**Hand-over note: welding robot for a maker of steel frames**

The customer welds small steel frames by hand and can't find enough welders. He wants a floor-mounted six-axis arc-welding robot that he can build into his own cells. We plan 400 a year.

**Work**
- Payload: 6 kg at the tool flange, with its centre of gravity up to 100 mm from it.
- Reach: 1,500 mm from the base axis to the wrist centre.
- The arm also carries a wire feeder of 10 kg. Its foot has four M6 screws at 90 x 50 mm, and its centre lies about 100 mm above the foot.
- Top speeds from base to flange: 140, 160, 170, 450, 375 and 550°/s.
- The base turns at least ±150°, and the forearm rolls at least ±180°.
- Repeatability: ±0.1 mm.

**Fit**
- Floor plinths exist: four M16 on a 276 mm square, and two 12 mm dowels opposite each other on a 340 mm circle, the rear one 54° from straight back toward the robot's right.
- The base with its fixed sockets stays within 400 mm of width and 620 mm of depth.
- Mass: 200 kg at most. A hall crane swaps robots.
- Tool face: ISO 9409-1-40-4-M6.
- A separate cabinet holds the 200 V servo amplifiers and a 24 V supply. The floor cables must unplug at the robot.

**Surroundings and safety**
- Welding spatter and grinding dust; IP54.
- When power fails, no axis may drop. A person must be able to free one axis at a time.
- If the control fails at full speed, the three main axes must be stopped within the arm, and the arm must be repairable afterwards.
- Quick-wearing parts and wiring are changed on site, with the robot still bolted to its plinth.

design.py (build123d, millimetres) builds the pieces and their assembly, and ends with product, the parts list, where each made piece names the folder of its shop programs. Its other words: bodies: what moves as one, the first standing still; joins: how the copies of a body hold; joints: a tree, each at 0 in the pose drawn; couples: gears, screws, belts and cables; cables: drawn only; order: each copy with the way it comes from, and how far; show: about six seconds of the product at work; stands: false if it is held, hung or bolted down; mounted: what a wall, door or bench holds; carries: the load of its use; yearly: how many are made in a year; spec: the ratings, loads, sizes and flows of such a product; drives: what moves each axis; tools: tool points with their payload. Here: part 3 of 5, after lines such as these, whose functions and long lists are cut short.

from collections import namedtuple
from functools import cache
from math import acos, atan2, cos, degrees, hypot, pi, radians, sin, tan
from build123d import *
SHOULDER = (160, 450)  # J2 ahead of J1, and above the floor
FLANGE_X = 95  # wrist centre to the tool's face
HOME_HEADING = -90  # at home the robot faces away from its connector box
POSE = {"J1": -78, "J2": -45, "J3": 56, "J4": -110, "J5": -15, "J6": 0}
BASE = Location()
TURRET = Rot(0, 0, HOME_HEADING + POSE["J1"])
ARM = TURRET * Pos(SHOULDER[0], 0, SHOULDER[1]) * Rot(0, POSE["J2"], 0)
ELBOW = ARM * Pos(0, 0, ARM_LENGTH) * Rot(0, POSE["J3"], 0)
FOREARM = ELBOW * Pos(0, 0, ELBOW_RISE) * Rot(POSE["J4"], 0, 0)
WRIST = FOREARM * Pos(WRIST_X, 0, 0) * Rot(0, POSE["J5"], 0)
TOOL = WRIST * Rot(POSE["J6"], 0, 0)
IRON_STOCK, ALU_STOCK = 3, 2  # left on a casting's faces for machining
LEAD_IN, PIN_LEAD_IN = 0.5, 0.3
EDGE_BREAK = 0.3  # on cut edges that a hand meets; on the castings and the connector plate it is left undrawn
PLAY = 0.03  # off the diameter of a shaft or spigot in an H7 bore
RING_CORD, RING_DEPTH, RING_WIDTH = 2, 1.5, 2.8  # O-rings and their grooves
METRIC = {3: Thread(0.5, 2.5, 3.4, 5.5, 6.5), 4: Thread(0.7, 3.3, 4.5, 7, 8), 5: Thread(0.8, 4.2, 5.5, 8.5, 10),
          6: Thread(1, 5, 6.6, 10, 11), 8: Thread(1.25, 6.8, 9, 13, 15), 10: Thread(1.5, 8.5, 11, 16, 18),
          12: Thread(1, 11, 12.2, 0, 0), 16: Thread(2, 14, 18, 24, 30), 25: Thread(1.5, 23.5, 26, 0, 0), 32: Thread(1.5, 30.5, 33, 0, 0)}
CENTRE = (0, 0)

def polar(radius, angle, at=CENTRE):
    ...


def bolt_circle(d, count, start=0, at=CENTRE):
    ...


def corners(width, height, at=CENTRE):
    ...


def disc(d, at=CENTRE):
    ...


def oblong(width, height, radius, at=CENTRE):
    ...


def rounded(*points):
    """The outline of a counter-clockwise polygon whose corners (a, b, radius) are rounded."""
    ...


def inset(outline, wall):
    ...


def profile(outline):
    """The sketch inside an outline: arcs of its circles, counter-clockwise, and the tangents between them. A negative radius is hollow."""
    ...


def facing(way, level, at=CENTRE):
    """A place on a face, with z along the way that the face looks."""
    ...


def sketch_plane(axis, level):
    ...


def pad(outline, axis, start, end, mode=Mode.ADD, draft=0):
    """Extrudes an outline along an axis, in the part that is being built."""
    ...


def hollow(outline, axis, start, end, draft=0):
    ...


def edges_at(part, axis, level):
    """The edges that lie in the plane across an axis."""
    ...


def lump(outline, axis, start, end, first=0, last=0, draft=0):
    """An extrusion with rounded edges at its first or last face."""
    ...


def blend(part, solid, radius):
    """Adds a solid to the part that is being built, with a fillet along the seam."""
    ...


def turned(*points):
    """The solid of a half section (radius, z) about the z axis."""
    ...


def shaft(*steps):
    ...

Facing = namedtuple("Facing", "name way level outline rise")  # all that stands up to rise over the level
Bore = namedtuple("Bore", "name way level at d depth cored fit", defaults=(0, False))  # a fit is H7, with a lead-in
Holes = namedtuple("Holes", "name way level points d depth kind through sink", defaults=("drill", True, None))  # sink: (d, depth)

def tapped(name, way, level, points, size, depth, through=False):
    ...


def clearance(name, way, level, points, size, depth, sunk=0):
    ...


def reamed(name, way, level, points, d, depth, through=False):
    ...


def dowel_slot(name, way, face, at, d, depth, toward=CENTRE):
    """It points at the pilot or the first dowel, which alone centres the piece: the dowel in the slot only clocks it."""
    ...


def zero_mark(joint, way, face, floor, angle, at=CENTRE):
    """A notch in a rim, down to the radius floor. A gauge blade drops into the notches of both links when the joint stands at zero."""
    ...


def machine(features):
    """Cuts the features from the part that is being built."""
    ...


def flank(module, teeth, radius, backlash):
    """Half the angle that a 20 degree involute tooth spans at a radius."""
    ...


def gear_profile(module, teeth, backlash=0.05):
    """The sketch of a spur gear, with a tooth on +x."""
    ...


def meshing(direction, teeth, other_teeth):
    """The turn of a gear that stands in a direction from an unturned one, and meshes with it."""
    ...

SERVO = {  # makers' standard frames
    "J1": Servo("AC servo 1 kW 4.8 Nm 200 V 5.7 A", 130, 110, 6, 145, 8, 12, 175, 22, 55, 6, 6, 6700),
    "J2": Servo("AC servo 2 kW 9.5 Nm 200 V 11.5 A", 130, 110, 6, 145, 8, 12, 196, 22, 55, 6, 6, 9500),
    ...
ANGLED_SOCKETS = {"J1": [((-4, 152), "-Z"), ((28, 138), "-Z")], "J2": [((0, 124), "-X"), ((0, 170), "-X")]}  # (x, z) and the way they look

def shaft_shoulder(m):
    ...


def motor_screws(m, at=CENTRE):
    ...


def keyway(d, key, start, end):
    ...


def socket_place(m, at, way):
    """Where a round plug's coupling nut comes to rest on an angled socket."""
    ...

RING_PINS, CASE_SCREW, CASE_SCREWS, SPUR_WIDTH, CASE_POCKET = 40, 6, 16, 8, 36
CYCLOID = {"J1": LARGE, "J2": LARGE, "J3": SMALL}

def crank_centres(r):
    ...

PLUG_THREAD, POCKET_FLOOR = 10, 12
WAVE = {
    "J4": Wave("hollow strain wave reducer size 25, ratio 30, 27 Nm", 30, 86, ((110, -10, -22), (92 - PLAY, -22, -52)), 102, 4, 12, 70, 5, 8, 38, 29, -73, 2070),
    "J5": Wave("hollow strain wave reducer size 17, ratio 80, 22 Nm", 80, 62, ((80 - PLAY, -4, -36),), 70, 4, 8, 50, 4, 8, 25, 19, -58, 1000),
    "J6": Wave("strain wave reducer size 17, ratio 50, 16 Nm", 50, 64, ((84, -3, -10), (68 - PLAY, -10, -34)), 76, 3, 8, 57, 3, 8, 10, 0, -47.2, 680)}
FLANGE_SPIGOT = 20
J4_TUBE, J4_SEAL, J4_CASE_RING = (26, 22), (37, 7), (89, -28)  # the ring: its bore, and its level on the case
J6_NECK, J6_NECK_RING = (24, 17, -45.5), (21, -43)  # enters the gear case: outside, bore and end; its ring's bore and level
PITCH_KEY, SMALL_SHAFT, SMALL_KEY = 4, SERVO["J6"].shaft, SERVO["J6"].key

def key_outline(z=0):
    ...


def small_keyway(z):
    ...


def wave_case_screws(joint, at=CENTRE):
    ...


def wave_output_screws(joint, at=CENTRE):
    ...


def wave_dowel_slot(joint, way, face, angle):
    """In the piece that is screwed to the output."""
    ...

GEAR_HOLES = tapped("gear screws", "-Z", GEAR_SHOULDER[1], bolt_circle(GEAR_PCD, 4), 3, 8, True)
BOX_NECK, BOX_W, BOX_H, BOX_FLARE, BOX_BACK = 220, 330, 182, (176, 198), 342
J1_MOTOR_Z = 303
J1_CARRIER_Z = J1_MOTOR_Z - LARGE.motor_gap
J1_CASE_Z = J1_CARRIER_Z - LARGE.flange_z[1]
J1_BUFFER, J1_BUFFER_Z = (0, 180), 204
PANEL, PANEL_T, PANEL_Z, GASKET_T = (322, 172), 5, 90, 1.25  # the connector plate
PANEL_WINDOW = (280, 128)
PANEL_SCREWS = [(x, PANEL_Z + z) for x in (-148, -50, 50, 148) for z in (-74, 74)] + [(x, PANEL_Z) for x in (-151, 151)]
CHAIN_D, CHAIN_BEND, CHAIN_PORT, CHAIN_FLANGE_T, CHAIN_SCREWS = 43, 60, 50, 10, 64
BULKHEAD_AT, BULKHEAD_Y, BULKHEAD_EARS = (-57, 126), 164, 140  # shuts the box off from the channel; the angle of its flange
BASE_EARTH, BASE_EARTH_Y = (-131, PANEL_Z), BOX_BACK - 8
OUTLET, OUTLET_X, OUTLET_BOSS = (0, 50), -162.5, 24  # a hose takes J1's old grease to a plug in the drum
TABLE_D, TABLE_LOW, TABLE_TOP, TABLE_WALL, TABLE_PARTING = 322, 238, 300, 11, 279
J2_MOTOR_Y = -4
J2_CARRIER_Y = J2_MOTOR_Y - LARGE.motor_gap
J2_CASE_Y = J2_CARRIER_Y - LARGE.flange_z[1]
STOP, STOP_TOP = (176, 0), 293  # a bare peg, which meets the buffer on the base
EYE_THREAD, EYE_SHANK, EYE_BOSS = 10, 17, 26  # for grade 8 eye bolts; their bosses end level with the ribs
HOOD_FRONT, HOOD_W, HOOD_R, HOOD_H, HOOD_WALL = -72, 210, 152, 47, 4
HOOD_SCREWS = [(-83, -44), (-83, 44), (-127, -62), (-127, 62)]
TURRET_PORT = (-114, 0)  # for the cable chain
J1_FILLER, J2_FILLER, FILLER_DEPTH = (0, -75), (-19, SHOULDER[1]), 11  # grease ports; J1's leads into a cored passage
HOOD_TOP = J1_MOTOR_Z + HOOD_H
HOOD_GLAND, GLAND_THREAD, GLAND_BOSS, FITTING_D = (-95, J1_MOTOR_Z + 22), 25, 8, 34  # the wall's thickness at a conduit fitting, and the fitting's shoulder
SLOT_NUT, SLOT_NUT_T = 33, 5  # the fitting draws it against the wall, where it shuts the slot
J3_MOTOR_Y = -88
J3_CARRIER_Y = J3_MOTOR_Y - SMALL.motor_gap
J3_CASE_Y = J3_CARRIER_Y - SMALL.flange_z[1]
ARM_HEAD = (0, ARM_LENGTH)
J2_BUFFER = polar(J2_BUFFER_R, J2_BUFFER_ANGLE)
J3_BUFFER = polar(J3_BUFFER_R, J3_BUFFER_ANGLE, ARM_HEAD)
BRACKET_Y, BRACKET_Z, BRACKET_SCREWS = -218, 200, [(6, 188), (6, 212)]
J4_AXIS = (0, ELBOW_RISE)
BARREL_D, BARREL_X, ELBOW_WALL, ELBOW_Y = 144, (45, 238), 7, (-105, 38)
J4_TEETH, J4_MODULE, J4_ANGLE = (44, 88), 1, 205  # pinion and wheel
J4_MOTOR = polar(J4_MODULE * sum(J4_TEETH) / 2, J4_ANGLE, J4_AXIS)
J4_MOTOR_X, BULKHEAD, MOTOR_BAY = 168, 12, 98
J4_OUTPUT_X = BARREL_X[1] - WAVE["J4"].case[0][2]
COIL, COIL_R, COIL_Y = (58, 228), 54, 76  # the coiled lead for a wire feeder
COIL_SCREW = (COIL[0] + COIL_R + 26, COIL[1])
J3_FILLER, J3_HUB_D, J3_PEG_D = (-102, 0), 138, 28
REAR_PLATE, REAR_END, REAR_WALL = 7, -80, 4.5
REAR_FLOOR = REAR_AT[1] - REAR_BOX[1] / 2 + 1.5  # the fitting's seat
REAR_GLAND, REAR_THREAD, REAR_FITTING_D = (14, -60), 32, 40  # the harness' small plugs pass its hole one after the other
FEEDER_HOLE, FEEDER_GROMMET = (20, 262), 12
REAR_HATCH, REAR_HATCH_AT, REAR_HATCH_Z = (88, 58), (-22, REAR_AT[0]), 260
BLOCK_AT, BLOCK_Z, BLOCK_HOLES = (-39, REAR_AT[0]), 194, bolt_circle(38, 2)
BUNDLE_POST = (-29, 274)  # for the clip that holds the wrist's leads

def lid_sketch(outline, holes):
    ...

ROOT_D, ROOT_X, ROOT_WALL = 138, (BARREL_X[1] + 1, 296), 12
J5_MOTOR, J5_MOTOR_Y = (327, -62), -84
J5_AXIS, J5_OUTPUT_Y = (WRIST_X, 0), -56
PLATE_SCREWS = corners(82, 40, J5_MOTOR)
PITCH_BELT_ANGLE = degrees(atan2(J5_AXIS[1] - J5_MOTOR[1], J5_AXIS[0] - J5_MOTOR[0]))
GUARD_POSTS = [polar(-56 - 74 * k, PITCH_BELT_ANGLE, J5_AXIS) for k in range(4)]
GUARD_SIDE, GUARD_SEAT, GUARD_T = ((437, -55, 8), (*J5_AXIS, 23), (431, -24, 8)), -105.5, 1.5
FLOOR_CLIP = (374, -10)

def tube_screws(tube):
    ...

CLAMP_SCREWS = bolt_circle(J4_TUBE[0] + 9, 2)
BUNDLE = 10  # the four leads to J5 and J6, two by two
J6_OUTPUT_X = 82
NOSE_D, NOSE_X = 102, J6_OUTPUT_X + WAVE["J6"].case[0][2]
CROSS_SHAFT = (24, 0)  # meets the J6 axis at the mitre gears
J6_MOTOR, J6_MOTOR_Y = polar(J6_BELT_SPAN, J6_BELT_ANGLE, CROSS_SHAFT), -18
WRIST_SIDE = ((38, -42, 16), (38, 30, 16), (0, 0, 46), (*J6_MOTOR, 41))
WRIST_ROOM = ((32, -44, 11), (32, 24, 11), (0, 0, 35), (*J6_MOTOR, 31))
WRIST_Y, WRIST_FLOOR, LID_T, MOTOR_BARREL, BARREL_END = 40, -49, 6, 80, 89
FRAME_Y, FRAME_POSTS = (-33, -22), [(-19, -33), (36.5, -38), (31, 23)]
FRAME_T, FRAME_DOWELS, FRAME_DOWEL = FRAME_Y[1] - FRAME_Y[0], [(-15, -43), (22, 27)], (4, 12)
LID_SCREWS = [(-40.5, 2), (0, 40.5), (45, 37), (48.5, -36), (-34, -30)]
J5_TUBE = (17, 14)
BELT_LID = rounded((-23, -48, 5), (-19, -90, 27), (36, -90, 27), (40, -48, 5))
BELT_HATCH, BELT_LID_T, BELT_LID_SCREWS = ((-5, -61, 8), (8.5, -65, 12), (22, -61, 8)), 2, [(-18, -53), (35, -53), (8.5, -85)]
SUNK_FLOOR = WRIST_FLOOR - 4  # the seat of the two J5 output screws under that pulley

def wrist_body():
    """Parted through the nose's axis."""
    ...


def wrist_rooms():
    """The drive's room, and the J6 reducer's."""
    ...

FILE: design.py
WRIST_CUTS = [
    Facing("lid seat", "+Y", WRIST_Y, inset(WRIST_SIDE, -1.5), NOSE_D / 2 - WRIST_Y),
    Facing("frame posts", "+Y", FRAME_Y[0], inset(WRIST_ROOM, 1), ALU_STOCK),
    Facing("screw seat", "+Y", WRIST_FLOOR, disc(60), FRAME_Y[0] - WRIST_FLOOR),
    Facing("room for the motor's end screw", "+Y", WRIST_FLOOR, disc(24, J6_MOTOR), ALU_STOCK),
    Facing("sunk screw seat", "+Y", SUNK_FLOOR, oblong(24, 30, 10, (28.5, 0)), WRIST_FLOOR + ALU_STOCK - SUNK_FLOOR),
    tapped("lid screws", "+Y", WRIST_Y, LID_SCREWS, 3, 9),
    Facing("J5 boss", "-Y", J5_OUTPUT_Y - 3, disc(92), ALU_STOCK),
    Bore("J5 output pilot", "-Y", J5_OUTPUT_Y - 3, CENTRE, WAVE["J5"].output, 3, 0, True),
    Bore("tube seat", "-Y", J5_OUTPUT_Y, CENTRE, J5_TUBE[0] + 1, WRIST_FLOOR - J5_OUTPUT_Y + 1, 0, True),
    tapped("tube screws", "-Y", J5_OUTPUT_Y, tube_screws(J5_TUBE), 3, WRIST_FLOOR - J5_OUTPUT_Y + ALU_STOCK, True),
    clearance("J5 output screws", "-Y", J5_OUTPUT_Y, wave_output_screws("J5"), 4, WRIST_FLOOR - J5_OUTPUT_Y),
    wave_dowel_slot("J5", "-Y", J5_OUTPUT_Y, 0),
    Holes("frame screws", "-Y", J5_OUTPUT_Y - 3, FRAME_POSTS, 4, FRAME_Y[0] - J5_OUTPUT_Y + 3, "tap", True, (METRIC[4].clear, 14)),
    Holes("frame dowels", "-Y", J5_OUTPUT_Y - 3, FRAME_DOWELS, FRAME_DOWEL[0], FRAME_Y[0] - J5_OUTPUT_Y + 3, "ream", True, (METRIC[4].clear, 14)),
    zero_mark("J5", "-Y", J5_OUTPUT_Y - 3, 39, 90),
    Facing("hatch seat", "-Y", J5_OUTPUT_Y, inset(BELT_LID, -2), ALU_STOCK),
    Facing("belt hatch", "-Y", WRIST_FLOOR + ALU_STOCK + 0.5, BELT_HATCH, WRIST_FLOOR + ALU_STOCK + 0.5 - J5_OUTPUT_Y),
    tapped("hatch screws", "-Y", J5_OUTPUT_Y, BELT_LID_SCREWS, 3, WRIST_FLOOR + ALU_STOCK - J5_OUTPUT_Y, True),
    Facing("nose", "+X", NOSE_X, disc(NOSE_D + 4), ALU_STOCK),
    Bore("J6 reducer pilot", "+X", NOSE_X, CENTRE, round(WAVE["J6"].case[1][0]), 25, 0, True),
    Bore("mitre gear way", "+X", NOSE_X - 25, CENTRE, 28, 5),
    tapped("J6 case screws", "+X", NOSE_X, wave_case_screws("J6"), 3, 9),
    zero_mark("J6", "+X", NOSE_X, NOSE_D / 2 - 7, 90)]


def make_wrist_body():
    with BuildPart() as wrist:
        add(wrist_body())
        add(wrist_rooms(), mode=Mode.SUBTRACT)
        machine(WRIST_CUTS)
    return wrist.part

@cache
def wrist_lid_casting():
    rim = WRIST_Y - ALU_STOCK
    with BuildPart() as lid:
        add(lump(WRIST_SIDE, "Y", rim, WRIST_Y + LID_T, last=2, draft=2))
        blend(lid, lump(disc(MOTOR_BARREL, J6_MOTOR), "Y", WRIST_Y, BARREL_END, last=8, draft=1.5), 2)
        add(lump(disc(MOTOR_BARREL - 10, J6_MOTOR), "Y", rim, BARREL_END - 5, last=4, draft=1.5), mode=Mode.SUBTRACT)
    return lid.part


WRIST_LID_CUTS = [
    Facing("joint face", "-Y", WRIST_Y, inset(WRIST_SIDE, -5), ALU_STOCK),
    clearance("screws", "-Y", WRIST_Y, LID_SCREWS, 3, LID_T)]


def make_wrist_lid():
    with BuildPart() as lid:
        add(wrist_lid_casting())
        machine(WRIST_LID_CUTS)
    return lid.part


def make_belt_lid():
    with BuildPart() as lid:
        extrude(lid_sketch(BELT_LID, BELT_LID_SCREWS), BELT_LID_T)
    return lid.part


# ================================================================ Tool flange: ISO 9409-1-40-4-M6
FLANGE_D, FLANGE_RECESS, FLANGE_PCD, FLANGE_PIN, FLANGE_BASE = 50, (25, 6), 40, 6, 5
FLANGE_H = FLANGE_X - J6_OUTPUT_X
FLANGE_CUTS = [
    tapped("tool screws", "+Z", FLANGE_H, bolt_circle(FLANGE_PCD, 4, 45), 6, FLANGE_H, True),
    reamed("tool pin", "+Z", FLANGE_H, [(FLANGE_PCD / 2, 0)], FLANGE_PIN, 7),
    clearance("reducer screws", "-Z", 0, wave_output_screws("J6"), 3, FLANGE_BASE),
    wave_dowel_slot("J6", "-Z", 0, 0),
    zero_mark("J6", "-Z", 0, WAVE["J6"].output / 2 - 3, 180)]


def flange_section():
    spigot, base, rim = (FLANGE_SPIGOT - PLAY) / 2, WAVE["J6"].output / 2, (FLANGE_D - PLAY) / 2
    return [(spigot - LEAD_IN, -3), (spigot, LEAD_IN - 3), (spigot, 0), (base - EDGE_BREAK, 0), (base, EDGE_BREAK),
            (base, FLANGE_BASE - EDGE_BREAK), (base - EDGE_BREAK, FLANGE_BASE), (rim, FLANGE_BASE), (rim, FLANGE_H - LEAD_IN), (rim - LEAD_IN, FLANGE_H)]


def make_tool_flange():
    with BuildPart() as flange:
        add(turned((0, -3), *flange_section(), (0, FLANGE_H)))
        machine([Bore("recess", "+Z", FLANGE_H, CENTRE, *FLANGE_RECESS, fit=True), *FLANGE_CUTS])
    return flange.part


# ================================================================ Wrist drives. All
J4_FACE = 10  # width of the wheel
NIP = 0.3  # a hub stands proud of its shaft, so that the end screw clamps it
PINION_HUB, WASHER_T = 24, 1.5
J4_WHEEL_CUTS = [clearance("screws", "+Z", J4_FACE, GEAR_HOLES.points, 3, J4_FACE)]


def hub_ends(joint):
    return shaft_shoulder(SERVO[joint]), -SERVO[joint].shaft_l - NIP


def make_roll_pinion():
    m, (top, end) = SERVO["J4"], hub_ends("J4")
    with BuildPart() as pinion:
        pad(gear_profile(J4_MODULE, J4_TEETH[0]), "Z", end, end + J4_FACE + 1)
        pad(disc(PINION_HUB), "Z", end + J4_FACE + 1, top)
        machine([Bore("shaft", "+Z", top, CENTRE, m.shaft, top - end, fit=True)])
        keyway(m.shaft, m.key, top, end)
    return pinion.part


def make_roll_wheel():
    with BuildPart() as wheel:
        pad(gear_profile(J4_MODULE, J4_TEETH[1]), "Z", 0, J4_FACE)
        machine([Bore("shaft", "+Z", J4_FACE, CENTRE, WAVE["J4"].input, J4_FACE, fit=True), *J4_WHEEL_CUTS])
    return wheel.part


def make_washer(outside, screw):
    with BuildPart() as washer:
        pad(disc(outside), "Z", 0, WASHER_T)
        hollow(disc(METRIC[screw].clear), "Z", 0, WASHER_T)
    return washer.part


def make_pulley_washer():
    return make_washer(PULLEY["pitch motor"].rim, SERVO["J5"].end_screw)


def make_pinion_washer():
    return make_washer(PINION_HUB, SERVO["J4"].end_screw)


def make_flange_washer():
    return make_washer(PULLEY["flange motor"].rim, SERVO["J6"].end_screw)


def make_hub_washer():
    return make_washer(MITRE_RECESS[0] - 0.5, SERVO["J6"].end_screw)


# Keyed pulleys for 3GT belts, 6 wide, which bear a pull of 120 N: at peak torque J5 asks 38 N and J6 79 N.
# The teeth run from z = 0 to face; rim and hub follow above.
BELT_PITCH, BELT_W, BELT_BACK, PITCH_LINE, TOOTH_ROOT, TOOTH_DEPTH = 3, 6, 1.2, 0.38, 0.85, 1.25
Pulley = namedtuple("Pulley", "teeth face rim rim_t hub length bore key set_screw sunk", defaults=(None, 0))  # sunk: the depth of its end screw's recess
PULLEY = {"pitch motor": Pulley(40, 8, 42, 1.5, 22, hub_ends("J5")[0] - hub_ends("J5")[1], SERVO["J5"].shaft, SERVO["J5"].key),
          "pitch": Pulley(40, 8, 42, 1.5, 36, 19, WAVE["J5"].input, PITCH_KEY, 14.5),
          "flange motor": Pulley(24, 8, 26, 1.5, 14, hub_ends("J6")[0] - hub_ends("J6")[1], SMALL_SHAFT, SMALL_KEY),
          "flange": Pulley(24, 7, 26, 1.5, 12, 11 + NIP, SMALL_SHAFT, SMALL_KEY, sunk=4)}
SET_SCREW, HUB_RECESS = 3, 11


def tooth_tips(p):
    return round(p.teeth * BELT_PITCH / pi - 2 * PITCH_LINE, 2)


def tooth_gap(p):
    tip = tooth_tips(p) / 2
    return (tip - TOOTH_DEPTH + TOOTH_ROOT, 0, TOOTH_ROOT), (tip + 1.2, 0, 1.3)


def set_screw_hole(p):
    """Opposite the key; the screw only keeps the pulley in its place along the shaft."""
    return tapped("set screw", "-X", -p.hub / 2, [(0, p.set_screw)], SET_SCREW, (p.hub - p.bore) / 2 + 0.5, True)


@cache
def make_pulley(kind):
    p = PULLEY[kind]
    with BuildSketch() as teeth:
        Circle(tooth_tips(p) / 2)
        with PolarLocations(0, p.teeth):
            add(profile(tooth_gap(p)), mode=Mode.SUBTRACT)
    with BuildPart() as pulley:
        extrude(teeth.sketch, p.face)
        add(shaft((p.rim, p.face, p.face + p.rim_t), (p.hub, p.face + p.rim_t, p.length)))
        machine([Bore("shaft", "-Z", 0, CENTRE, p.bore, p.length, fit=True)])
        if p.sunk:
            hollow(disc(HUB_RECESS), "Z", 0, p.sunk)
        if p.set_screw:
            machine([set_screw_hole(p)])
        keyway(p.bore, p.key, 0, p.length)
    return pulley.part


def make_pitch_motor_pulley():
    return make_pulley("pitch motor")


def make_pitch_pulley():
    return make_pulley("pitch")


def make_flange_motor_pulley():
    return make_pulley("flange motor")


def make_flange_pulley():
    return make_pulley("flange")


def make_belt(kind, first, second, y):
    """The belt's back, lying on the tips of the teeth."""
    inside = tuple((*at, tooth_tips(PULLEY[kind]) / 2) for at in (first, second))
    with BuildPart() as belt:
        pad(inset(inside, -BELT_BACK), "Y", y - BELT_W / 2, y + BELT_W / 2)
        hollow(inside, "Y", y - BELT_W / 2, y + BELT_W / 2)
    return belt.part


MOTOR_PLATE, MOTOR_PLATE_T, TENSION = (100, 62), 5, 4  # the slots tension the J5 belt
MOTOR_PLATE_CUTS = [tapped("motor screws", "+Z", MOTOR_PLATE_T, motor_screws(SERVO["J5"]), 4, MOTOR_PLATE_T, True)]


def motor_plate_sketch():
    with BuildSketch() as plate:
        RectangleRounded(*MOTOR_PLATE, 6)
        Circle((SERVO["J5"].pilot + 0.4) / 2, mode=Mode.SUBTRACT)
        with Locations([(x - J5_MOTOR[0], z - J5_MOTOR[1]) for x, z in PLATE_SCREWS]):
            SlotCenterToCenter(TENSION, METRIC[4].clear, mode=Mode.SUBTRACT)
    return plate.sketch


def make_motor_plate():
    with BuildPart() as plate:
        extrude(motor_plate_sketch(), MOTOR_PLATE_T)
        machine(MOTOR_PLATE_CUTS)
    return plate.part


SLIDE_PLATE, SLIDE_EARS, SLIDE_T, SLIDE_SCREWS, SLIDE_TRAVEL = 41, (58, 16), J6_MOTOR_Y - FRAME_Y[1], 49, 3  # the slots tension the J6 belt
SLIDE_CUTS = [tapped("motor screws", "+Z", SLIDE_T, motor_screws(SERVO["J6"]), 3, SLIDE_T, True)]


def slide_plate_sketch():
    with BuildSketch() as plate:
        RectangleRounded(SLIDE_PLATE, SLIDE_PLATE, 4)
        RectangleRounded(*SLIDE_EARS, 4)
        fillet(plate.vertices().filter_by(lambda v: abs(abs(v.X) - SLIDE_PLATE / 2) + abs(abs(v.Y) - SLIDE_EARS[1] / 2) < 1e-3), 2)
        Circle((SERVO["J6"].pilot + 0.4) / 2, mode=Mode.SUBTRACT)
        with Locations(bolt_circle(SLIDE_SCREWS, 2)):
            SlotCenterToCenter(SLIDE_TRAVEL, METRIC[3].clear, rotation=90, mode=Mode.SUBTRACT)
    return plate.sketch


def make_slide_plate():
    with BuildPart() as plate:
        extrude(slide_plate_sketch(), SLIDE_T)
        machine(SLIDE_CUTS)
    return plate.part


# The J6 mitre pair, module 1, measured from the cones' apex. Each gear is keyed, and an end screw draws it onto a shim, which sets the backlash.
MITRE_TEETH, MITRE_BACK, MITRE_HUB, MITRE_RECESS, SHIM = 20, 23, 16, (HUB_RECESS, 10.5), (12, 1)
MITRE_SEAT = MITRE_BACK + SHIM[1]
# The cross shaft runs in a bearing on each side of its gear, 44 apart: a sealed 608 in the frame and an open 688 in the gear case
CROSS_BEARING, TAIL_BEARING, TAIL_SEAT = (8, 22, 7), (8, 16, 5), 14
# The 688 floats. A wave spring behind its outer ring holds the 608 on its shoulder with 45 N, whichever shim is chosen
WAVE_SPRING, SPRING_T, SPRING_FITTED, SPRING_WAVES, SPRING_GAP = (16.04, 12), 0.25, 1.6, 3, 10  # the gap in degrees
CROSS_BODY, CROSS_D = 10, SMALL_SHAFT + 0.004  # the journals are ground to k5
CROSS_ENDS = (-TAIL_SEAT - TAIL_BEARING[2], MITRE_SEAT + CROSS_BEARING[2] + PULLEY["flange"].length - PULLEY["flange"].sunk - NIP)
CROSS_KEYS = (17, 34.5)
# The gear case shuts the mitres' grease away from the belt. A spigot centres it on the frame, and the reducer's neck closes its side
GEAR_CASE, GEAR_CASE_X, GEAR_CASE_END, GEAR_ROOM, CASE_SPIGOT = 32, 41.5, 27, 23, (26, 1.8)
GEAR_CASE_SCREWS, GEAR_CASE_SINK, GREASE_PLUG = corners(23, 23, CROSS_SHAFT), 3.5, 6
CASE_CLIP = (-4, 13)
GEAR_CASE_CUTS = [
    Bore("gear room", "-Y", FRAME_Y[1] - CASE_SPIGOT[1], CROSS_SHAFT, GEAR_ROOM, TAIL_SEAT - FRAME_Y[1] + CASE_SPIGOT[1]),
    Bore("tail bearing", "-Y", TAIL_SEAT, CROSS_SHAFT, TAIL_BEARING[1], TAIL_BEARING[2] + SPRING_FITTED, 0, True),
    tapped("grease plug", "-Y", SPRING_FITTED - CROSS_ENDS[0], [CROSS_SHAFT], GREASE_PLUG, GEAR_CASE_END + CROSS_ENDS[0] - SPRING_FITTED, True),
    tapped("lead clip screw", "-X", GEAR_CASE_X - GEAR_CASE, [CASE_CLIP], 3, 8),
    tapped("screws", "-Y", FRAME_Y[1], GEAR_CASE_SCREWS, 3, 10),
    Bore("reducer neck", "+X", GEAR_CASE_X, CENTRE, J6_NECK[0], 12.5, 0, True)]


def make_gear_case():
    with BuildPart() as case:
        pad(oblong(GEAR_CASE, GEAR_CASE, 0, (GEAR_CASE_X - GEAR_CASE / 2, 0)), "Y", FRAME_Y[1], GEAR_CASE_END)
        pad(disc(CASE_SPIGOT[0] - PLAY, CROSS_SHAFT), "Y", FRAME_Y[1], FRAME_Y[1] - CASE_SPIGOT[1])
        machine(GEAR_CASE_CUTS)
    return case.part


# The frame carries the J6 motor, the cross shaft and the gear case. Two dowels locate it in the wrist body
FRAME_SIDE = ((*FRAME_POSTS[1], 5.5), (32, 24, 10), (*FRAME_DOWELS[1], 6), (14, 12, 6), (-6, -8, -14), (*FRAME_POSTS[0], 6), (*J6_MOTOR, 28.5))
FRAME_CUTS = [
    Bore("pulley way", "+Y", FRAME_Y[1], J6_MOTOR, PULLEY["flange motor"].rim + SLIDE_TRAVEL + 2, FRAME_T + 0.5),
    Bore("gauge hole", "+Y", FRAME_Y[1], (4, -31), 14, FRAME_T + 0.5),  # over the middle of the belt's run, for a tension gauge
    Bore("gear case pilot", "+Y", FRAME_Y[1], CROSS_SHAFT, CASE_SPIGOT[0], MITRE_SEAT + FRAME_Y[1], 0, True),
    Bore("bearing", "+Y", -MITRE_SEAT, CROSS_SHAFT, *CROSS_BEARING[1:], 0, True),
    Bore("shaft way", "+Y", -MITRE_SEAT - CROSS_BEARING[2], CROSS_SHAFT, 18, 2.5),
    reamed("first dowel", "+Y", FRAME_Y[1], FRAME_DOWELS[1:], FRAME_DOWEL[0], FRAME_T, True),  # the one nearer the mitre gears
    dowel_slot("second", "+Y", FRAME_Y[1], FRAME_DOWELS[0], FRAME_DOWEL[0], FRAME_T + 0.5, FRAME_DOWELS[1]),
    Holes("room for the motor's screws", "+Y", FRAME_Y[1], motor_screws(SERVO["J6"], J6_MOTOR), 3 + SLIDE_TRAVEL, 1, through=False),
    tapped("slide plate screws", "-Y", FRAME_Y[0], bolt_circle(SLIDE_SCREWS, 2, 0, J6_MOTOR), 3, FRAME_T, True),
    clearance("gear case screws", "-Y", FRAME_Y[0], GEAR_CASE_SCREWS, 3, FRAME_T, GEAR_CASE_SINK),
    clearance("posts", "-Y", FRAME_Y[0], FRAME_POSTS, 4, FRAME_T)]


def make_drive_frame():
    with BuildPart() as frame:
        pad(FRAME_SIDE, "Y", *FRAME_Y)
        machine(FRAME_CUTS)
    return frame.part


def make_ball_ring(bearing, outer):
    bore, outside, width = bearing
    balls = (2 * bore + outside) / 3
    with BuildPart() as ring:
        pad(disc(outside if outer else balls - 0.1), "Z", 0, width)
        hollow(disc(balls if outer else bore), "Z", 0, width)
    return ring.part


def make_wave_spring():
    """It is slit, and clings in its bore while the gear case goes on. It is drawn 0.1 into the faces that it presses on, and is 2.3 high when free."""
    swing = (SPRING_FITTED + 0.2 - SPRING_T) / 2
    angles = range(SPRING_GAP // 2, 360, SPRING_GAP)
    rims = [Edge.make_spline([(*polar(d / 2, angle), swing - 0.1 + swing * sin(radians(SPRING_WAVES * angle))) for angle in angles]) for d in WAVE_SPRING]
    with BuildPart() as spring:
        add(Solid.extrude(Face.make_surface_from_curves(*rims), (0, 0, SPRING_T)))
    return spring.part


@cache
def make_mitre_gear():
    pitch, slant = MITRE_TEETH / 2, 0.5 ** 0.5
    virtual = MITRE_TEETH / slant
    points = []
    for k in range(MITRE_TEETH):
        for side, height in [(-1, h) for h in (-1.25, -0.5, 0.2, 1)] + [(1, h) for h in (1, 0.2, -0.5, -1.25)]:
            r = pitch + height * slant
            half = flank(1, virtual, virtual / 2 + height, 0.08) * (virtual / 2 + height) / r
            points.append(polar(r / (pitch - height * slant), 360 * k / MITRE_TEETH + side * half))
    with BuildPart() as gear:
        add(Solid.make_loft([Wire.make_polygon([(x * z, y * z, z) for x, y in points]) for z in (6, 12)], ruled=True))
        add(turned((0, 8), (6, 8), (7.6, 6.4), (11, 9), (MITRE_HUB / 2, 12), (0, 12)), mode=Mode.INTERSECT)
        pad(disc(MITRE_HUB), "Z", 11.5, MITRE_BACK)
        add(shaft((MITRE_RECESS[0], 0, MITRE_RECESS[1]), (SMALL_SHAFT, MITRE_RECESS[1], MITRE_BACK)), mode=Mode.SUBTRACT)
        keyway(SMALL_SHAFT, SMALL_KEY, MITRE_RECESS[1], MITRE_BACK)
    return gear.part


def make_shim():
    with BuildPart() as shim:
        pad(disc(SHIM[0]), "Z", 0, SHIM[1])
        hollow(disc(SMALL_SHAFT + 0.1), "Z", 0, SHIM[1])
    return shim.part


CROSS_CUTS = [*map(small_keyway, CROSS_KEYS), tapped("end screw", "+Z", CROSS_ENDS[1], [CENTRE], 3, 10)]


def make_hub_key():
    with BuildPart() as key:
        pad(key_outline(), "X", 0, SMALL_KEY)
    return key.part


def make_cross_shaft():
    start, end = CROSS_ENDS
    with BuildPart() as spindle:
        add(shaft((CROSS_D, start, -TAIL_SEAT), (CROSS_BODY, -TAIL_SEAT, MITRE_RECESS[1]), (CROSS_D, MITRE_RECESS[1], end)))
        chamfer(edges_at(spindle, "Z", start) + edges_at(spindle, "Z", end), LEAD_IN)
        machine(CROSS_CUTS)
    return spindle.part


# Tubes that guard the leads in the hollow reducers: centred by a seat, and screwed down by their collar, at z = 0
TUBE = {"J4": (*J4_TUBE, ROOT_WALL, 112), "J5": (*J5_TUBE, WRIST_FLOOR - J5_OUTPUT_Y, 67)}  # outside, bore, seat's length, length
TUBE_COLLAR, MOUTH = 2, {"J4": 0, "J5": 1}  # the plastic tube's mouths are rounded
SEAL_CONE = (1.25, 3.5)  # height and length, to ISO 6194-1: leads the steel tube through its O-ring and its lip seal
# The steel tube has a plastic liner with rounded mouths. A clamp on the collar traps the liner's flange, and grips the leads
LINER, LINER_FLANGE, LINER_L, LINER_MOUTH = (J4_TUBE[1] - 0.2, 18), (28, 1.5), TUBE["J4"][3] + TUBE_COLLAR + 2, 1.5
CLAMP_T = 8


def tube_section(joint):
    outside, _, seat, length = TUBE[joint]
    r, snug = outside / 2, (outside + 1 - 2 * PLAY) / 2
    tip, cone = SEAL_CONE if joint == "J4" else (PIN_LEAD_IN, PIN_LEAD_IN)
    return [(r - tip, -length), (r, cone - length), (r, -seat), (snug, 1 - seat), (snug, 0), (r + 7.5, 0), (r + 7.5, TUBE_COLLAR)]


def collar_holes(joint):
    return clearance("screws", "+Z", TUBE_COLLAR, tube_screws(TUBE[joint]) + CLAMP_SCREWS * (joint == "J4"), 3, TUBE_COLLAR)


def mouths(tube, bore):
    return tube.edges().filter_by(GeomType.CIRCLE).filter_by(lambda e: abs(e.radius - bore / 2) < 1e-3)


def make_tube(joint):
    _, bore, _, length = TUBE[joint]
    with BuildPart() as tube:
        add(turned((bore / 2, -length), *tube_section(joint), (bore / 2, TUBE_COLLAR)))
        if MOUTH[joint]:
            fillet(mouths(tube, bore), MOUTH[joint])
        machine([collar_holes(joint)])
    return tube.part


def make_roll_tube():
    return make_tube("J4")


def make_pitch_tube():
    return make_tube("J5")


def liner_section():
    r, (flange, thickness) = LINER[0] / 2, LINER_FLANGE
    return [(r - PIN_LEAD_IN, -LINER_L), (r, PIN_LEAD_IN - LINER_L), (r, 0), (flange / 2, 0), (flange / 2, thickness)]


def make_tube_liner():
    bore = LINER[1]
    with BuildPart() as liner:
        add(turned((bore / 2, -LINER_L), *liner_section(), (bore / 2, LINER_FLANGE[1])))
        fillet(mouths(liner, bore), LINER_MOUTH)
    return liner.part


def make_tube_clamp():
    middle = (0, 0, LINER_FLANGE[0] / 2 + 0.3)
    with BuildPart() as clamp:  # its halves and their rubber insert as one solid
        pad(((*CLAMP_SCREWS[0], 4), middle, (*CLAMP_SCREWS[1], 4), middle), "Z", 0, CLAMP_T)
        hollow(disc(LINER_FLANGE[0] + 1), "Z", 0, LINER_FLANGE[1])
        hollow(oblong(BUNDLE, BUNDLE, BUNDLE / 4), "Z", 0, CLAMP_T)
        machine([clearance("screws", "+Z", CLAMP_T, CLAMP_SCREWS, 3, CLAMP_T)])
    return clamp.part


# ================================================================ Connector plate and board. What is on the plate
# In the plate's frame z = 0 is the outer face, and z runs into the box.
Socket = namedtuple("Socket", "at screws cut_out")  # bulkhead housings of size 24B and 10B
SOCKETS = {"Power": Socket((-52, 30), (130, 32), (108, 35)), "Signal": Socket((-75, -32), (83, 32), (60, 35))}
BUTTONS, BUTTON_THREAD, BUTTON_HEAD = [(x, y) for x in (-10, 16) for y in (-6, -29, -52)], 12, 18  # one for each brake
SHROUD, SHROUD_AT, SHROUD_H, SHROUD_GRIP, WELL = (52, 72), (3, -29), 13, 8, 20  # each button lies 8 deep in a well, which only a finger enters
SHROUD_SCREWS = bolt_circle(23, 2, 90, SHROUD_AT)
EARTH, LUG_T = (-60, -1), 1  # the earth stud is screwed in from outside over a seal; a nut holds the lug on the bare plate
BOARD, BOARD_T, BOARD_AT, BOARD_HOLES, SPACER = (90, 64), 1.6, (82, -22), corners(80, 54), 10
BOARD_PLUGS = {"supply": (-30, 22), "brakes": (-2, 22), "battery": (28, 22), "buttons": (-2, -20), "encoders": (28, -20)}
BATTERY, BATTERY_AT, HATCH = (60, 40, 20), (84, 38), (54, 34)  # the cells are changed from outside, through the hatch
BATTERY_SCREWS = [(BATTERY_AT[0] + side * 35, BATTERY_AT[1]) for side in (-1, 1)]
HATCH_LID, HATCH_LID_T, HATCH_HOLES = (88, 52), 3, corners(74, 38)
HATCH_SCREWS = [(BATTERY_AT[0] + x, BATTERY_AT[1] + y) for x, y in HATCH_HOLES]
SPACERS = [(BOARD_AT[0] + x, BOARD_AT[1] + y) for x, y in BOARD_HOLES]
PANEL_HOLES = [(x, z - PANEL_Z) for x, z in PANEL_SCREWS]
PANEL_CUTS = [tapped("socket screws", "-Z", 0, [p for s in SOCKETS.values() for p in corners(*s.screws, s.at)], 4, PANEL_T, True),
              tapped("spacers, battery, hatch and shroud screws", "-Z", 0, SPACERS + BATTERY_SCREWS + HATCH_SCREWS + SHROUD_SCREWS, 3, PANEL_T, True),
              tapped("earth screw", "-Z", 0, [EARTH], 5, PANEL_T, True)]
GASKET_FREE = 1.5
GASKET_SINK = (GASKET_T - GASKET_FREE) / 2  # a flat gasket is drawn free, and reaches this far into each face


def panel_blank():
    with BuildSketch() as blank:
        RectangleRounded(*PANEL, 10)
        with Locations(PANEL_HOLES):
            Circle(METRIC[5].clear / 2, mode=Mode.SUBTRACT)
    return blank.sketch


def panel_sketch():
    with BuildSketch() as panel:
        add(panel_blank())
        for socket in SOCKETS.values():
            with Locations(socket.at):
                RectangleRounded(*socket.cut_out, 3, mode=Mode.SUBTRACT)
        with Locations(BATTERY_AT):
            RectangleRounded(*HATCH, 1.5, mode=Mode.SUBTRACT)
        with Locations(BUTTONS):
            Circle(METRIC[BUTTON_THREAD].clear / 2, mode=Mode.SUBTRACT)
    return panel.sketch


def make_connector_plate():
    with BuildPart() as plate:
        extrude(panel_sketch(), PANEL_T)
        machine(PANEL_CUTS)
    return plate.part


def gasket_sketch():
    with BuildSketch() as gasket:
        add(panel_blank())
        RectangleRounded(*PANEL_WINDOW, 12, mode=Mode.SUBTRACT)
    return gasket.sketch


def make_gasket():
    with BuildPart() as gasket:
        extrude(gasket_sketch(), GASKET_FREE)
    return gasket.part


def hatch_sketch(window):
    with BuildSketch() as hatch:
        RectangleRounded(*HATCH_LID, 6)
        with Locations(HATCH_HOLES):
            Circle(METRIC[3].clear / 2, mode=Mode.SUBTRACT)
        if window:
            RectangleRounded(*HATCH, 1.5, mode=Mode.SUBTRACT)
    return hatch.sketch


def make_hatch_lid():
    with BuildPart() as lid:
        extrude(hatch_sketch(False), HATCH_LID_T)
    return lid.part


def make_hatch_gasket():
    with BuildPart() as gasket:
        extrude(hatch_sketch(True), GASKET_FREE)
    return gasket.part


def make_brake_board():
    with BuildPart() as board:
        with BuildSketch():
            Rectangle(*BOARD)
            with Locations(BOARD_HOLES):
                Circle(1.6, mode=Mode.SUBTRACT)
        extrude(amount=BOARD_T)
    return board.part


def make_socket(name):
    s = SOCKETS[name]
    with BuildPart() as socket:
        pad(oblong(s.screws[0] + 10, 43, 4), "Z", 0, -4)
        pad(oblong(s.cut_out[0] + 5, 43, 5), "Z", -4, -28)
        hollow(oblong(s.cut_out[0] - 2, 35, 3), "Z", -14, -28)
        pad(oblong(s.cut_out[0] - 2, 33, 3), "Z", 0, GASKET_T + 22)
        machine([clearance("screws", "-Z", -4, corners(*s.screws), 4, 4)])
    return socket.part


def make_socket_gasket(name):
    s = SOCKETS[name]
    with BuildPart() as gasket:
        with BuildSketch():
            RectangleRounded(s.screws[0] + 10, 43, 4)
            RectangleRounded(*s.cut_out, 3, mode=Mode.SUBTRACT)
            with Locations(corners(*s.screws)):
                Circle(METRIC[4].clear / 2, mode=Mode.SUBTRACT)
        extrude(amount=GASKET_FREE)
    return gasket.part


def make_push_button():
    with BuildPart() as button:
        add(shaft((10, -19, -13), (BUTTON_THREAD, -13, 0), (BUTTON_HEAD, 0, 3), (11, 3, 5)))
        for side in (-2, 2):
            pad(oblong(0.8, 2.8, 0, (side, 0)), "Z", -24 - GASKET_T, -19)
    return button.part


def make_button_shroud():
    with BuildPart() as shroud:
        add(lump(oblong(*SHROUD, 12, SHROUD_AT), "Z", 0, -SHROUD_H, last=1))
        for at in BUTTONS:
            hollow(disc(WELL, at), "Z", 0, -SHROUD_H)
        machine([clearance("screws", "-Z", -SHROUD_H, SHROUD_SCREWS, 3, SHROUD_H, SHROUD_H - SHROUD_GRIP)])
    return shroud.part


def shroud_gasket_sketch():
    with BuildSketch() as gasket:
        with Locations(SHROUD_AT):
            RectangleRounded(*SHROUD, 12)
        for places, d in ((BUTTONS, WELL - 1), (SHROUD_SCREWS, METRIC[3].clear)):
            with Locations(places):
                Circle(d / 2, mode=Mode.SUBTRACT)
    return gasket.sketch


def make_shroud_gasket():
    with BuildPart() as gasket:
        extrude(shroud_gasket_sketch(), GASKET_FREE)
    return gasket.part


def sealing_washer(outside, thread):
    with BuildPart() as seal:
        with BuildSketch():
            Circle(outside / 2)
            Circle(thread / 2 + 0.1, mode=Mode.SUBTRACT)
        extrude(amount=GASKET_FREE)
    return seal.part


def hexagon_nut(thread, across, height):
    with BuildPart() as nut:
        with BuildSketch():
            RegularPolygon(across / 2, 6, major_radius=False)
            Circle(thread / 2, mode=Mode.SUBTRACT)
        extrude(amount=height)
    return nut.part


def make_button_seal():
    return sealing_washer(BUTTON_HEAD, BUTTON_THREAD)


def make_button_nut():
    return hexagon_nut(BUTTON_THREAD, 18, 6)


def make_earth_seal():
    return sealing_washer(METRIC[5].head, 5)


def make_earth_nut():
    return hexagon_nut(5, 8, 4.7)


CELL_D, CELL_L, CELL_Z = 14.3, 50.4, 11  # size AA
CELLS = [facing("+X", -CELL_L / 2, (side * 8, CELL_Z)) for side in (-1, 1)]


def make_battery_holder():
    with BuildPart() as holder:
        pad(oblong(*BATTERY[:2], 2), "Z", 0, BATTERY[2])
        pad(oblong(BATTERY[0] + 20, 12, 5), "Z", 0, 3)
        hollow(oblong(*HATCH, 1.5), "Z", 0, CELL_Z - 3)
        add([place * shaft((CELL_D + 0.1, 0, CELL_L)) for place in CELLS], mode=Mode.SUBTRACT)
        machine([clearance("screws", "+Z", 3, [(x - BATTERY_AT[0], 0) for x, _ in BATTERY_SCREWS], 3, 3)])
    return holder.part


def make_cell():
    with BuildPart() as cell:
        add(shaft((CELL_D, 0, CELL_L - 1), (5, CELL_L - 1, CELL_L)))
    return cell.part


def make_earth_lug():
    with BuildPart() as lug:
        pad(((0, 0, 5), (-12, 0, 2.5)), "Z", 0, LUG_T)
        pad(disc(4.5, (0, 2.5)), "X", -18, -9)
        hollow(disc(5.3), "Z", 0, LUG_T)
    return lug.part


SPACER_HOLE, SPACER_STUD = tapped("thread", "+Z", SPACER, [CENTRE], 3, 6), 5


def make_spacer():
    with BuildPart() as spacer:
        with BuildSketch():
            RegularPolygon(2.75, 6, major_radius=False)
        extrude(amount=SPACER)
        pad(disc(3), "Z", -SPACER_STUD, 0)
        machine([SPACER_HOLE])
    return spacer.part


# ================================================================ Conduit, its bracket, and other fittings
CONDUIT, CONDUIT_BORE, FITTING_L, FITTING_DROP = 25, 20, 28, 24
FITTING_BODY, FITTING_BEND, LONG_THREAD = 31, 18, GLAND_BOSS + SLOT_NUT_T + 1
BRACKET_T, BRACKET_W, BRACKET_X, BRACKET_LEG = 4, 40, (-25, 20), 100  # x: the leg's outer face, and the foot's end
HOLDER_OUT, HOLDER_RISE, HOLDER_SCREWS = 70, 18, 44
BRACKET_CUTS = [tapped("holder screws", "-X", BRACKET_X[0], [(0, HOLDER_OUT + side * HOLDER_SCREWS / 2) for side in (-1, 1)], 4, BRACKET_T, True)]
BRACKET_HOLES = [(x, z - BRACKET_Z) for x, z in BRACKET_SCREWS]


def make_conduit_bracket():
    (back, front), t = BRACKET_X, BRACKET_T
    section = rounded((back, 0, 2 * t), (front, 0, 0), (front, t, 0), (back + t, t, t), (back + t, BRACKET_LEG, 0), (back, BRACKET_LEG, 0))
    with BuildPart() as bracket:
        pad(section, "Y", -BRACKET_W / 2, BRACKET_W / 2)
        machine([clearance("arm screws", "+Z", t, BRACKET_HOLES, 6, t), *BRACKET_CUTS])
    return bracket.part


def make_conduit_holder():
    with BuildPart() as holder:  # its foot and its hinged top as one solid
        pad(((-9, 2, 2), (9, 2, 2), (0, HOLDER_RISE, CONDUIT / 2 + 4)), "Y", -10, 10)
        pad(oblong(HOLDER_SCREWS + 10, 20, 4), "Z", 0, 4)
        hollow(disc(CONDUIT, (0, HOLDER_RISE)), "Y", -10, 10)
        machine([clearance("screws", "+Z", 4, [(side * HOLDER_SCREWS / 2, 0) for side in (-1, 1)], 4, 4)])
    return holder.part


def fitting_mouth():
    """The socket that grips the conduit, along z."""
    return turned((CONDUIT_BORE / 2, 0), (FITTING_D / 2, 0), (FITTING_D / 2, 6), (FITTING_BODY / 2, 7), (FITTING_BODY / 2, FITTING_L), (CONDUIT / 2, FITTING_L), (CONDUIT / 2, 10), (CONDUIT_BORE / 2, 10))


def make_straight_fitting():
    with BuildPart() as fitting:
        add(fitting_mouth())
        pad(disc(GLAND_THREAD), "Z", -LONG_THREAD, 0)
        hollow(disc(CONDUIT_BORE), "Z", -LONG_THREAD, 0)
    return fitting.part


def make_angled_fitting():
    with BuildPart() as fitting:
        add(shaft((REAR_THREAD, -7, 0), (REAR_FITTING_D, 0, FITTING_DROP - FITTING_BEND)))
        bend = Axis((0, FITTING_BEND, FITTING_DROP - FITTING_BEND), (-1, 0, 0))
        add(Solid.revolve(sketch_plane("Z", FITTING_DROP - FITTING_BEND) * profile(disc(FITTING_BODY)), 90, bend))
        add(Solid.revolve(sketch_plane("Z", FITTING_DROP - FITTING_BEND) * profile(disc(CONDUIT_BORE)), 90, bend), mode=Mode.SUBTRACT)
        hollow(disc(CONDUIT_BORE), "Z", -7, FITTING_DROP - FITTING_BEND)
        add(facing("+Y", FITTING_BEND, (0, FITTING_DROP)) * fitting_mouth())
    return fitting.part


FEEDER_LEAD = 7


def make_feeder_grommet():
    """Its hole squeezes it, so that it closes round the lead and grips it."""
    hole, wall = FEEDER_GROMMET, REAR_PLATE
    with BuildPart() as grommet:
        add(shaft((hole + 5, 2, 0), (hole + 1, 0, -wall), (hole + 2, -wall, -wall - 1.5)))
        hollow(disc(FEEDER_LEAD), "Z", 2, -wall - 1.5)
    return grommet.part


HOSE, NIPPLE_L, NIPPLE_THREAD = 8, 18, 10


def make_hose_fitting():
    with BuildPart() as fitting:
        with BuildSketch():
            RegularPolygon(7, 6, major_radius=False)
        extrude(amount=NIPPLE_L)
        pad(disc(PLUG_THREAD), "Z", -NIPPLE_THREAD, 0)
        add(shaft((HOSE - 2, -NIPPLE_THREAD, 4), (HOSE, 4, NIPPLE_L)), mode=Mode.SUBTRACT)
    return fitting.part


def make_chain_flange():
    middle, ears = (0, 0, CHAIN_PORT / 2 + 2.5), bolt_circle(CHAIN_SCREWS, 2)
    with BuildPart() as flange:  # its halves and their rubber insert as one solid
        pad(((*ears[0], 7), middle, (*ears[1], 7), middle), "Z", 0, CHAIN_FLANGE_T)
        hollow(disc(CHAIN_D), "Z", 0, CHAIN_FLANGE_T)
        machine([clearance("screws", "+Z", CHAIN_FLANGE_T, ears, 5, CHAIN_FLANGE_T)])
    return flange.part


ELBOW_BLOCK, BLOCK_GRIP = (48, 54, 20), 4


def make_elbow_block():
    length, width, height = ELBOW_BLOCK
    with BuildPart() as block:
        add(lump(oblong(length, width, 6), "Z", 0, height, last=1))
        machine([clearance("screws", "+Z", height, BLOCK_HOLES, 3, height, height - BLOCK_GRIP)])
    return block.part


COIL_TURN = 12  # four turns side by side

def make_feeder_coil():
    with BuildPart() as coil:
        with BuildSketch(Plane.XZ):
            with Locations(corners(COIL_TURN - 1, COIL_TURN - 1, (COIL_R, 0))):
                Circle(COIL_TURN / 2)
            with Locations((COIL_R, 0)):
                Circle(4)
        revolve(axis=Axis.Z)
    return coil.part


def make_coil_clip():
    loop = oblong(2 * COIL_TURN + 2, 2 * COIL_TURN + 2, 7.5, (COIL_R, COIL_TURN + 1))
    with BuildPart() as clip:
        pad(loop, "Y", -6, 6)
        pad(oblong(34, 12, 0, (COIL_SCREW[0] - COIL[0] - 11, 0)), "Z", 0, 1.5)
        hollow(inset(loop, 1.5), "Y", -6, 6)
        hollow(disc(METRIC[5].clear, (COIL_SCREW[0] - COIL[0], 0)), "Z", 0, 1.5)
    return clip.part


EYE_BORE, EYE_BAR, EYE_COLLAR, EYE_COLLAR_H, EYE_RISE = 22, 8, 20, 8, 22


def make_lifting_eye():
    """Forged alloy steel, quenched and tempered. A soft eye bolt to DIN 580 must not take its place."""
    with BuildPart() as eye:
        add(shaft((EYE_THREAD, -EYE_SHANK, 0), (EYE_COLLAR, 0, EYE_COLLAR_H)))
        with Locations(facing("+Y", 0, (0, EYE_RISE))):
            Torus((EYE_BORE + EYE_BAR) / 2, EYE_BAR / 2)
    return eye.part


@cache
def make_o_ring(bore):
    with BuildPart() as ring:
        Torus((bore + RING_CORD) / 2, RING_CORD / 2)
    return ring.part


def make_shaft_seal():
    (outside, width), lip = J4_SEAL, J4_TUBE[0] / 2
    with BuildPart() as seal:  # drawn as fitted: it is sold 0.2 over its bore
        add(turned((outside / 2, 0), (outside / 2, -width), (lip + 0.6, -width), (lip - 0.1, -2), (lip + 0.8, -1), (lip + 2, -1), (lip + 2, -5), (outside / 2 - 1.5, -5), (outside / 2 - 1.5, 0)))
    return seal.part


@cache
def make_dowel(d, length):
    with BuildPart() as dowel:
        pad(disc(d), "Z", 0, length)
        chamfer(dowel.edges().filter_by(GeomType.CIRCLE), 0.6)
    return dowel.part


HEX_KEY = {3: 2.5, 4: 3, 5: 4, 6: 5, 8: 6, 10: 8}


@cache
def make_screw(d, length, headed=True):
    """ISO 4762, or without a head ISO 4026."""
    head, tip = METRIC[d].head / 2, min(0.12 * d, 0.6)
    top = [(head, 0), (head, 0.9 * d), (head - 0.1 * d, d), (0, d)] if headed else [(0, 0)]
    with BuildPart() as screw:
        add(turned((0, -length), (d / 2 - tip, -length), (d / 2, tip - length), (d / 2, 0), *top))
        with BuildSketch(Plane.XY.offset(d * headed)):
            RegularPolygon(HEX_KEY[d] / 2 if headed else d / 4, 6, major_radius=False)
        extrude(amount=-0.55 * d if headed else -0.39 * length, mode=Mode.SUBTRACT)
    return screw.part


# ================================================================ Where things sit
def on(frame, way, level, points):
    return [frame * facing(way, level, at) for at in points]


J1_MOTOR_AT, J2_MOTOR_AT = TURRET * facing("+Z", J1_MOTOR_Z), TURRET * facing("+Y", J2_MOTOR_Y, SHOULDER)
J3_MOTOR_AT, J4_MOTOR_AT = ELBOW * facing("+Y", J3_MOTOR_Y), ELBOW * facing("-X", J4_MOTOR_X, J4_MOTOR)
J5_MOTOR_AT, J6_MOTOR_AT = FOREARM * facing("+Y", J5_MOTOR_Y, J5_MOTOR), WRIST * facing("+Y", J6_MOTOR_Y, J6_MOTOR)
HALF_TURN, UPSIDE_DOWN = Rot(0, 0, 180), Rot(180, 0, 0)
MOTOR = {"J1": J1_MOTOR_AT, "J2": J2_MOTOR_AT, "J3": J3_MOTOR_AT * HALF_TURN, "J4": J4_MOTOR_AT, "J5": J5_MOTOR_AT * HALF_TURN, "J6": J6_MOTOR_AT * HALF_TURN}
CRANK_GAIN = {"J1": -RING_PINS, "J2": RING_PINS, "J3": -RING_PINS}  # turns of the cranks for one of the joint
CRANK_TURN = {j: gain * (POSE[j] + HOME_HEADING * (j == "J1")) for j, gain in CRANK_GAIN.items()}
ROTOR = {j: MOTOR[j] * Rot(0, 0, (meshing(0, r.spur, r.pinion) - CRANK_TURN[j]) * r.spur / r.pinion) for j, r in CYCLOID.items()}
ROTOR |= {"J4": J4_MOTOR_AT * Rot(0, 0, -meshing(J4_ANGLE, *J4_TEETH)), "J5": J5_MOTOR_AT, "J6": J6_MOTOR_AT}
CASE = {"J1": BASE * facing("+Z", J1_CARRIER_Z), "J2": ARM * facing("+Y", J2_CARRIER_Y), "J3": ARM * facing("+Y", J3_CARRIER_Y, ARM_HEAD),
        "J4": ELBOW * facing("+X", J4_OUTPUT_X, J4_AXIS), "J5": FOREARM * facing("+Y", J5_OUTPUT_Y, J5_AXIS), "J6": WRIST * facing("+X", J6_OUTPUT_X)}
OUTPUT = {"J1": TURRET * facing("+Z", J1_CARRIER_Z), "J2": TURRET * facing("+Y", J2_CARRIER_Y, SHOULDER), "J3": ELBOW * facing("+Y", J3_CARRIER_Y),
          "J4": FOREARM * facing("+X", J4_OUTPUT_X), "J5": WRIST * facing("+Y", J5_OUTPUT_Y), "J6": TOOL * facing("+X", J6_OUTPUT_X)}
CRANKS = {j: [OUTPUT[j] * Pos(at) * Rot(0, 0, CRANK_TURN[j]) for at in crank_centres(r)] for j, r in CYCLOID.items()}
DISC_AT = {j: [OUTPUT[j] * Pos(polar(side * r.throw, CRANK_TURN[j])) for side in (1, -1)] for j, r in CYCLOID.items()}
MITRE_AT, CROSS_AT = WRIST * facing("+X", CROSS_SHAFT[0]), WRIST * facing("-Y", 0, CROSS_SHAFT) * Rot(0, 0, 180 / MITRE_TEETH)
PITCH_PULLEY_AT = CASE["J5"] * Pos(0, 0, WAVE["J5"].tail)
J5_PULLEY_AT = J5_MOTOR_AT * Pos(0, 0, hub_ends("J5")[1])
CROSS_PULLEY_END = CROSS_ENDS[1] + NIP + PULLEY["flange"].sunk
CROSS_PULLEY_AT = CROSS_AT * Pos(0, 0, CROSS_PULLEY_END) * UPSIDE_DOWN
J6_PULLEY_AT = J6_MOTOR_AT * Pos(0, 0, hub_ends("J6")[1])
J5_BELT_Y = J5_OUTPUT_Y + WAVE["J5"].tail + PULLEY["pitch"].face / 2
J6_BELT_Y = PULLEY["flange"].face / 2 - CROSS_PULLEY_END
CROSS_BEARING_AT, TAIL_BEARING_AT = CROSS_AT * Pos(0, 0, MITRE_SEAT), CROSS_AT * Pos(0, 0, CROSS_ENDS[0])
HUB_WASHERS = [MITRE_AT * facing("-Z", MITRE_RECESS[1]), CROSS_PULLEY_AT * facing("-Z", PULLEY["flange"].sunk)]
GUARD_Y = GUARD_SEAT - SPACER
GUARD_CLIPS = [place * Rot(0, 0, PITCH_BELT_ANGLE) for place in on(FOREARM, "-Y", GUARD_Y - GUARD_T, GUARD_POSTS[:0:-1])]  # a clip, then guides, so that the leads twist over a length
CLIPS = [FOREARM * facing("-Y", J5_MOTOR_Y, FLOOR_CLIP) * Rot(0, 0, 160), GUARD_CLIPS[0], WRIST * facing("-X", GEAR_CASE_X - GEAR_CASE, CASE_CLIP) * Rot(0, 0, 90)]
BUNDLE_POST_AT = ELBOW * facing("+X", BARREL_X[0], BUNDLE_POST)
BUNDLE_CLIP_AT = BUNDLE_POST_AT * Pos(0, 0, SPACER)
BLOCK_PLACE, REAR_LID_AT = ELBOW * facing("+Z", BLOCK_Z, BLOCK_AT), ELBOW * facing("+Z", REAR_HATCH_Z, REAR_HATCH_AT)
BELT_LID_AT = WRIST * facing("-Y", J5_OUTPUT_Y)
PANEL_AT = facing("-Y", BOX_BACK + GASKET_T + PANEL_T, (0, PANEL_Z))
BRACKET_AT = ARM * facing("-Y", BRACKET_Y, (0, BRACKET_Z))
HOLDER_AT = BRACKET_AT * facing("-X", BRACKET_X[0], (0, HOLDER_OUT))
COIL_AT = ELBOW * facing("+Y", COIL_Y, COIL)
BUFFERS = {"J1": BASE * facing("+Z", J1_BUFFER_Z, J1_BUFFER), "J2": ARM * facing("+Y", J2_CASE_Y, J2_BUFFER), "J3": ARM * facing("+Y", J3_CASE_Y, J3_BUFFER)}
STOP_AT = TURRET * facing("-Z", TABLE_LOW, STOP)
PLUGS = {j: [MOTOR[j] * socket_place(SERVO[j], at, way) for at, way in sockets] for j, sockets in ANGLED_SOCKETS.items()}
HOOD_FITTING_AT = TURRET * facing("-Y", -HOOD_W / 2, HOOD_GLAND)
SLOT_NUT_AT = HOOD_FITTING_AT * Pos(0, 0, -GLAND_BOSS - SLOT_NUT_T)
REAR_FITTING_AT = ELBOW * facing("-Z", REAR_FLOOR, REAR_GLAND)
HATCH_AT = PANEL_AT * facing("-Z", 0, BATTERY_AT)
EARTH_LUGS = [PANEL_AT * Pos(*EARTH, PANEL_T), facing("+Y", BASE_EARTH_Y, BASE_EARTH) * HALF_TURN]
HOSE_ENDS = [facing("-Z", J1_CASE_Z - CASE_POCKET - POCKET_FLOOR), facing("+X", OUTLET_X + OUTLET_BOSS, OUTLET)]
CHAIN_ENDS = [facing("+Y", BULKHEAD_Y, BULKHEAD_AT) * Rot(0, 0, -BULKHEAD_EARS), TURRET * facing("+Z", J1_MOTOR_Z, TURRET_PORT) * Rot(0, 0, 90)]
TUBE_AT = {"J4": FOREARM * facing("+X", J4_OUTPUT_X + ROOT_WALL) * Rot(0, 0, 90), "J5": WRIST * facing("+Y", WRIST_FLOOR)}
COLLAR_AT = TUBE_AT["J4"] * Pos(0, 0, TUBE_COLLAR)

# The link that holds each joint's motor, and the links that carry its reducer's case and output
LINKS = {"J1": ("turret", "base", "turret"), "J2": ("turret", "lower arm", "turret"), "J3": ("elbow", "lower arm", "elbow"),
         "J4": ("elbow", "elbow", "forearm"), "J5": ("forearm", "forearm", "wrist"), "J6": ("wrist", "wrist", "flange")}

# Grade 12.9. All but the earth screws and those of the hatches go in with medium thread locker, which also seals the plugs and the through holes.
# The cast covers and the aluminium lids are set on flange sealant; so are the plugs and the screws that pass an outer wall. The sealant is left undrawn
Screws = namedtuple("Screws", "body d length places headed", defaults=(True,))
SCREWS = {
    "Plate earth screw": Screws("base", 5, 14, on(PANEL_AT, "-Z", -GASKET_T, [EARTH])),
    "Base earth screw": Screws("base", 5, 8, [EARTH_LUGS[1] * Pos(0, 0, LUG_T)]),
    "Hatch screw": Screws("base", 3, 8, on(HATCH_AT, "+Z", GASKET_T + HATCH_LID_T, HATCH_HOLES)),
    "Plate screw": Screws("base", 5, 14, on(PANEL_AT, "-Z", 0, PANEL_HOLES)),
    "Socket screw": Screws("base", 4, 10, on(PANEL_AT, "-Z", -GASKET_T - 4, PANEL_CUTS[0].points)),
    "Board screw": Screws("base", 3, 6, on(PANEL_AT, "+Z", PANEL_T + SPACER + BOARD_T, SPACERS)),
    "Battery screw": Screws("base", 3, 6, on(PANEL_AT, "+Z", PANEL_T + 3, BATTERY_SCREWS)),
    "Shroud screw": Screws("base", 3, 14, on(PANEL_AT, "-Z", -GASKET_T - SHROUD_GRIP, SHROUD_SCREWS)),
    "Hood screw": Screws("turret", 5, 50, on(TURRET, "+Z", HOOD_TOP - 8, HOOD_SCREWS)),
    "Base flange screw": Screws("base", 5, 20, on(CHAIN_ENDS[0], "+Z", CHAIN_FLANGE_T, bolt_circle(CHAIN_SCREWS, 2))),
    "Turret flange screw": Screws("turret", 5, 20, on(CHAIN_ENDS[1], "+Z", CHAIN_FLANGE_T, bolt_circle(CHAIN_SCREWS, 2))),
    "J1 filler plug": Screws("turret", PLUG_THREAD, 10, on(TURRET, "+Z", J1_MOTOR_Z, [J1_FILLER]), False),
    "J3 filler plug": Screws("elbow", PLUG_THREAD, 10, on(ELBOW, "-X", -J3_HUB_D / 2, [J3_FILLER]), False),
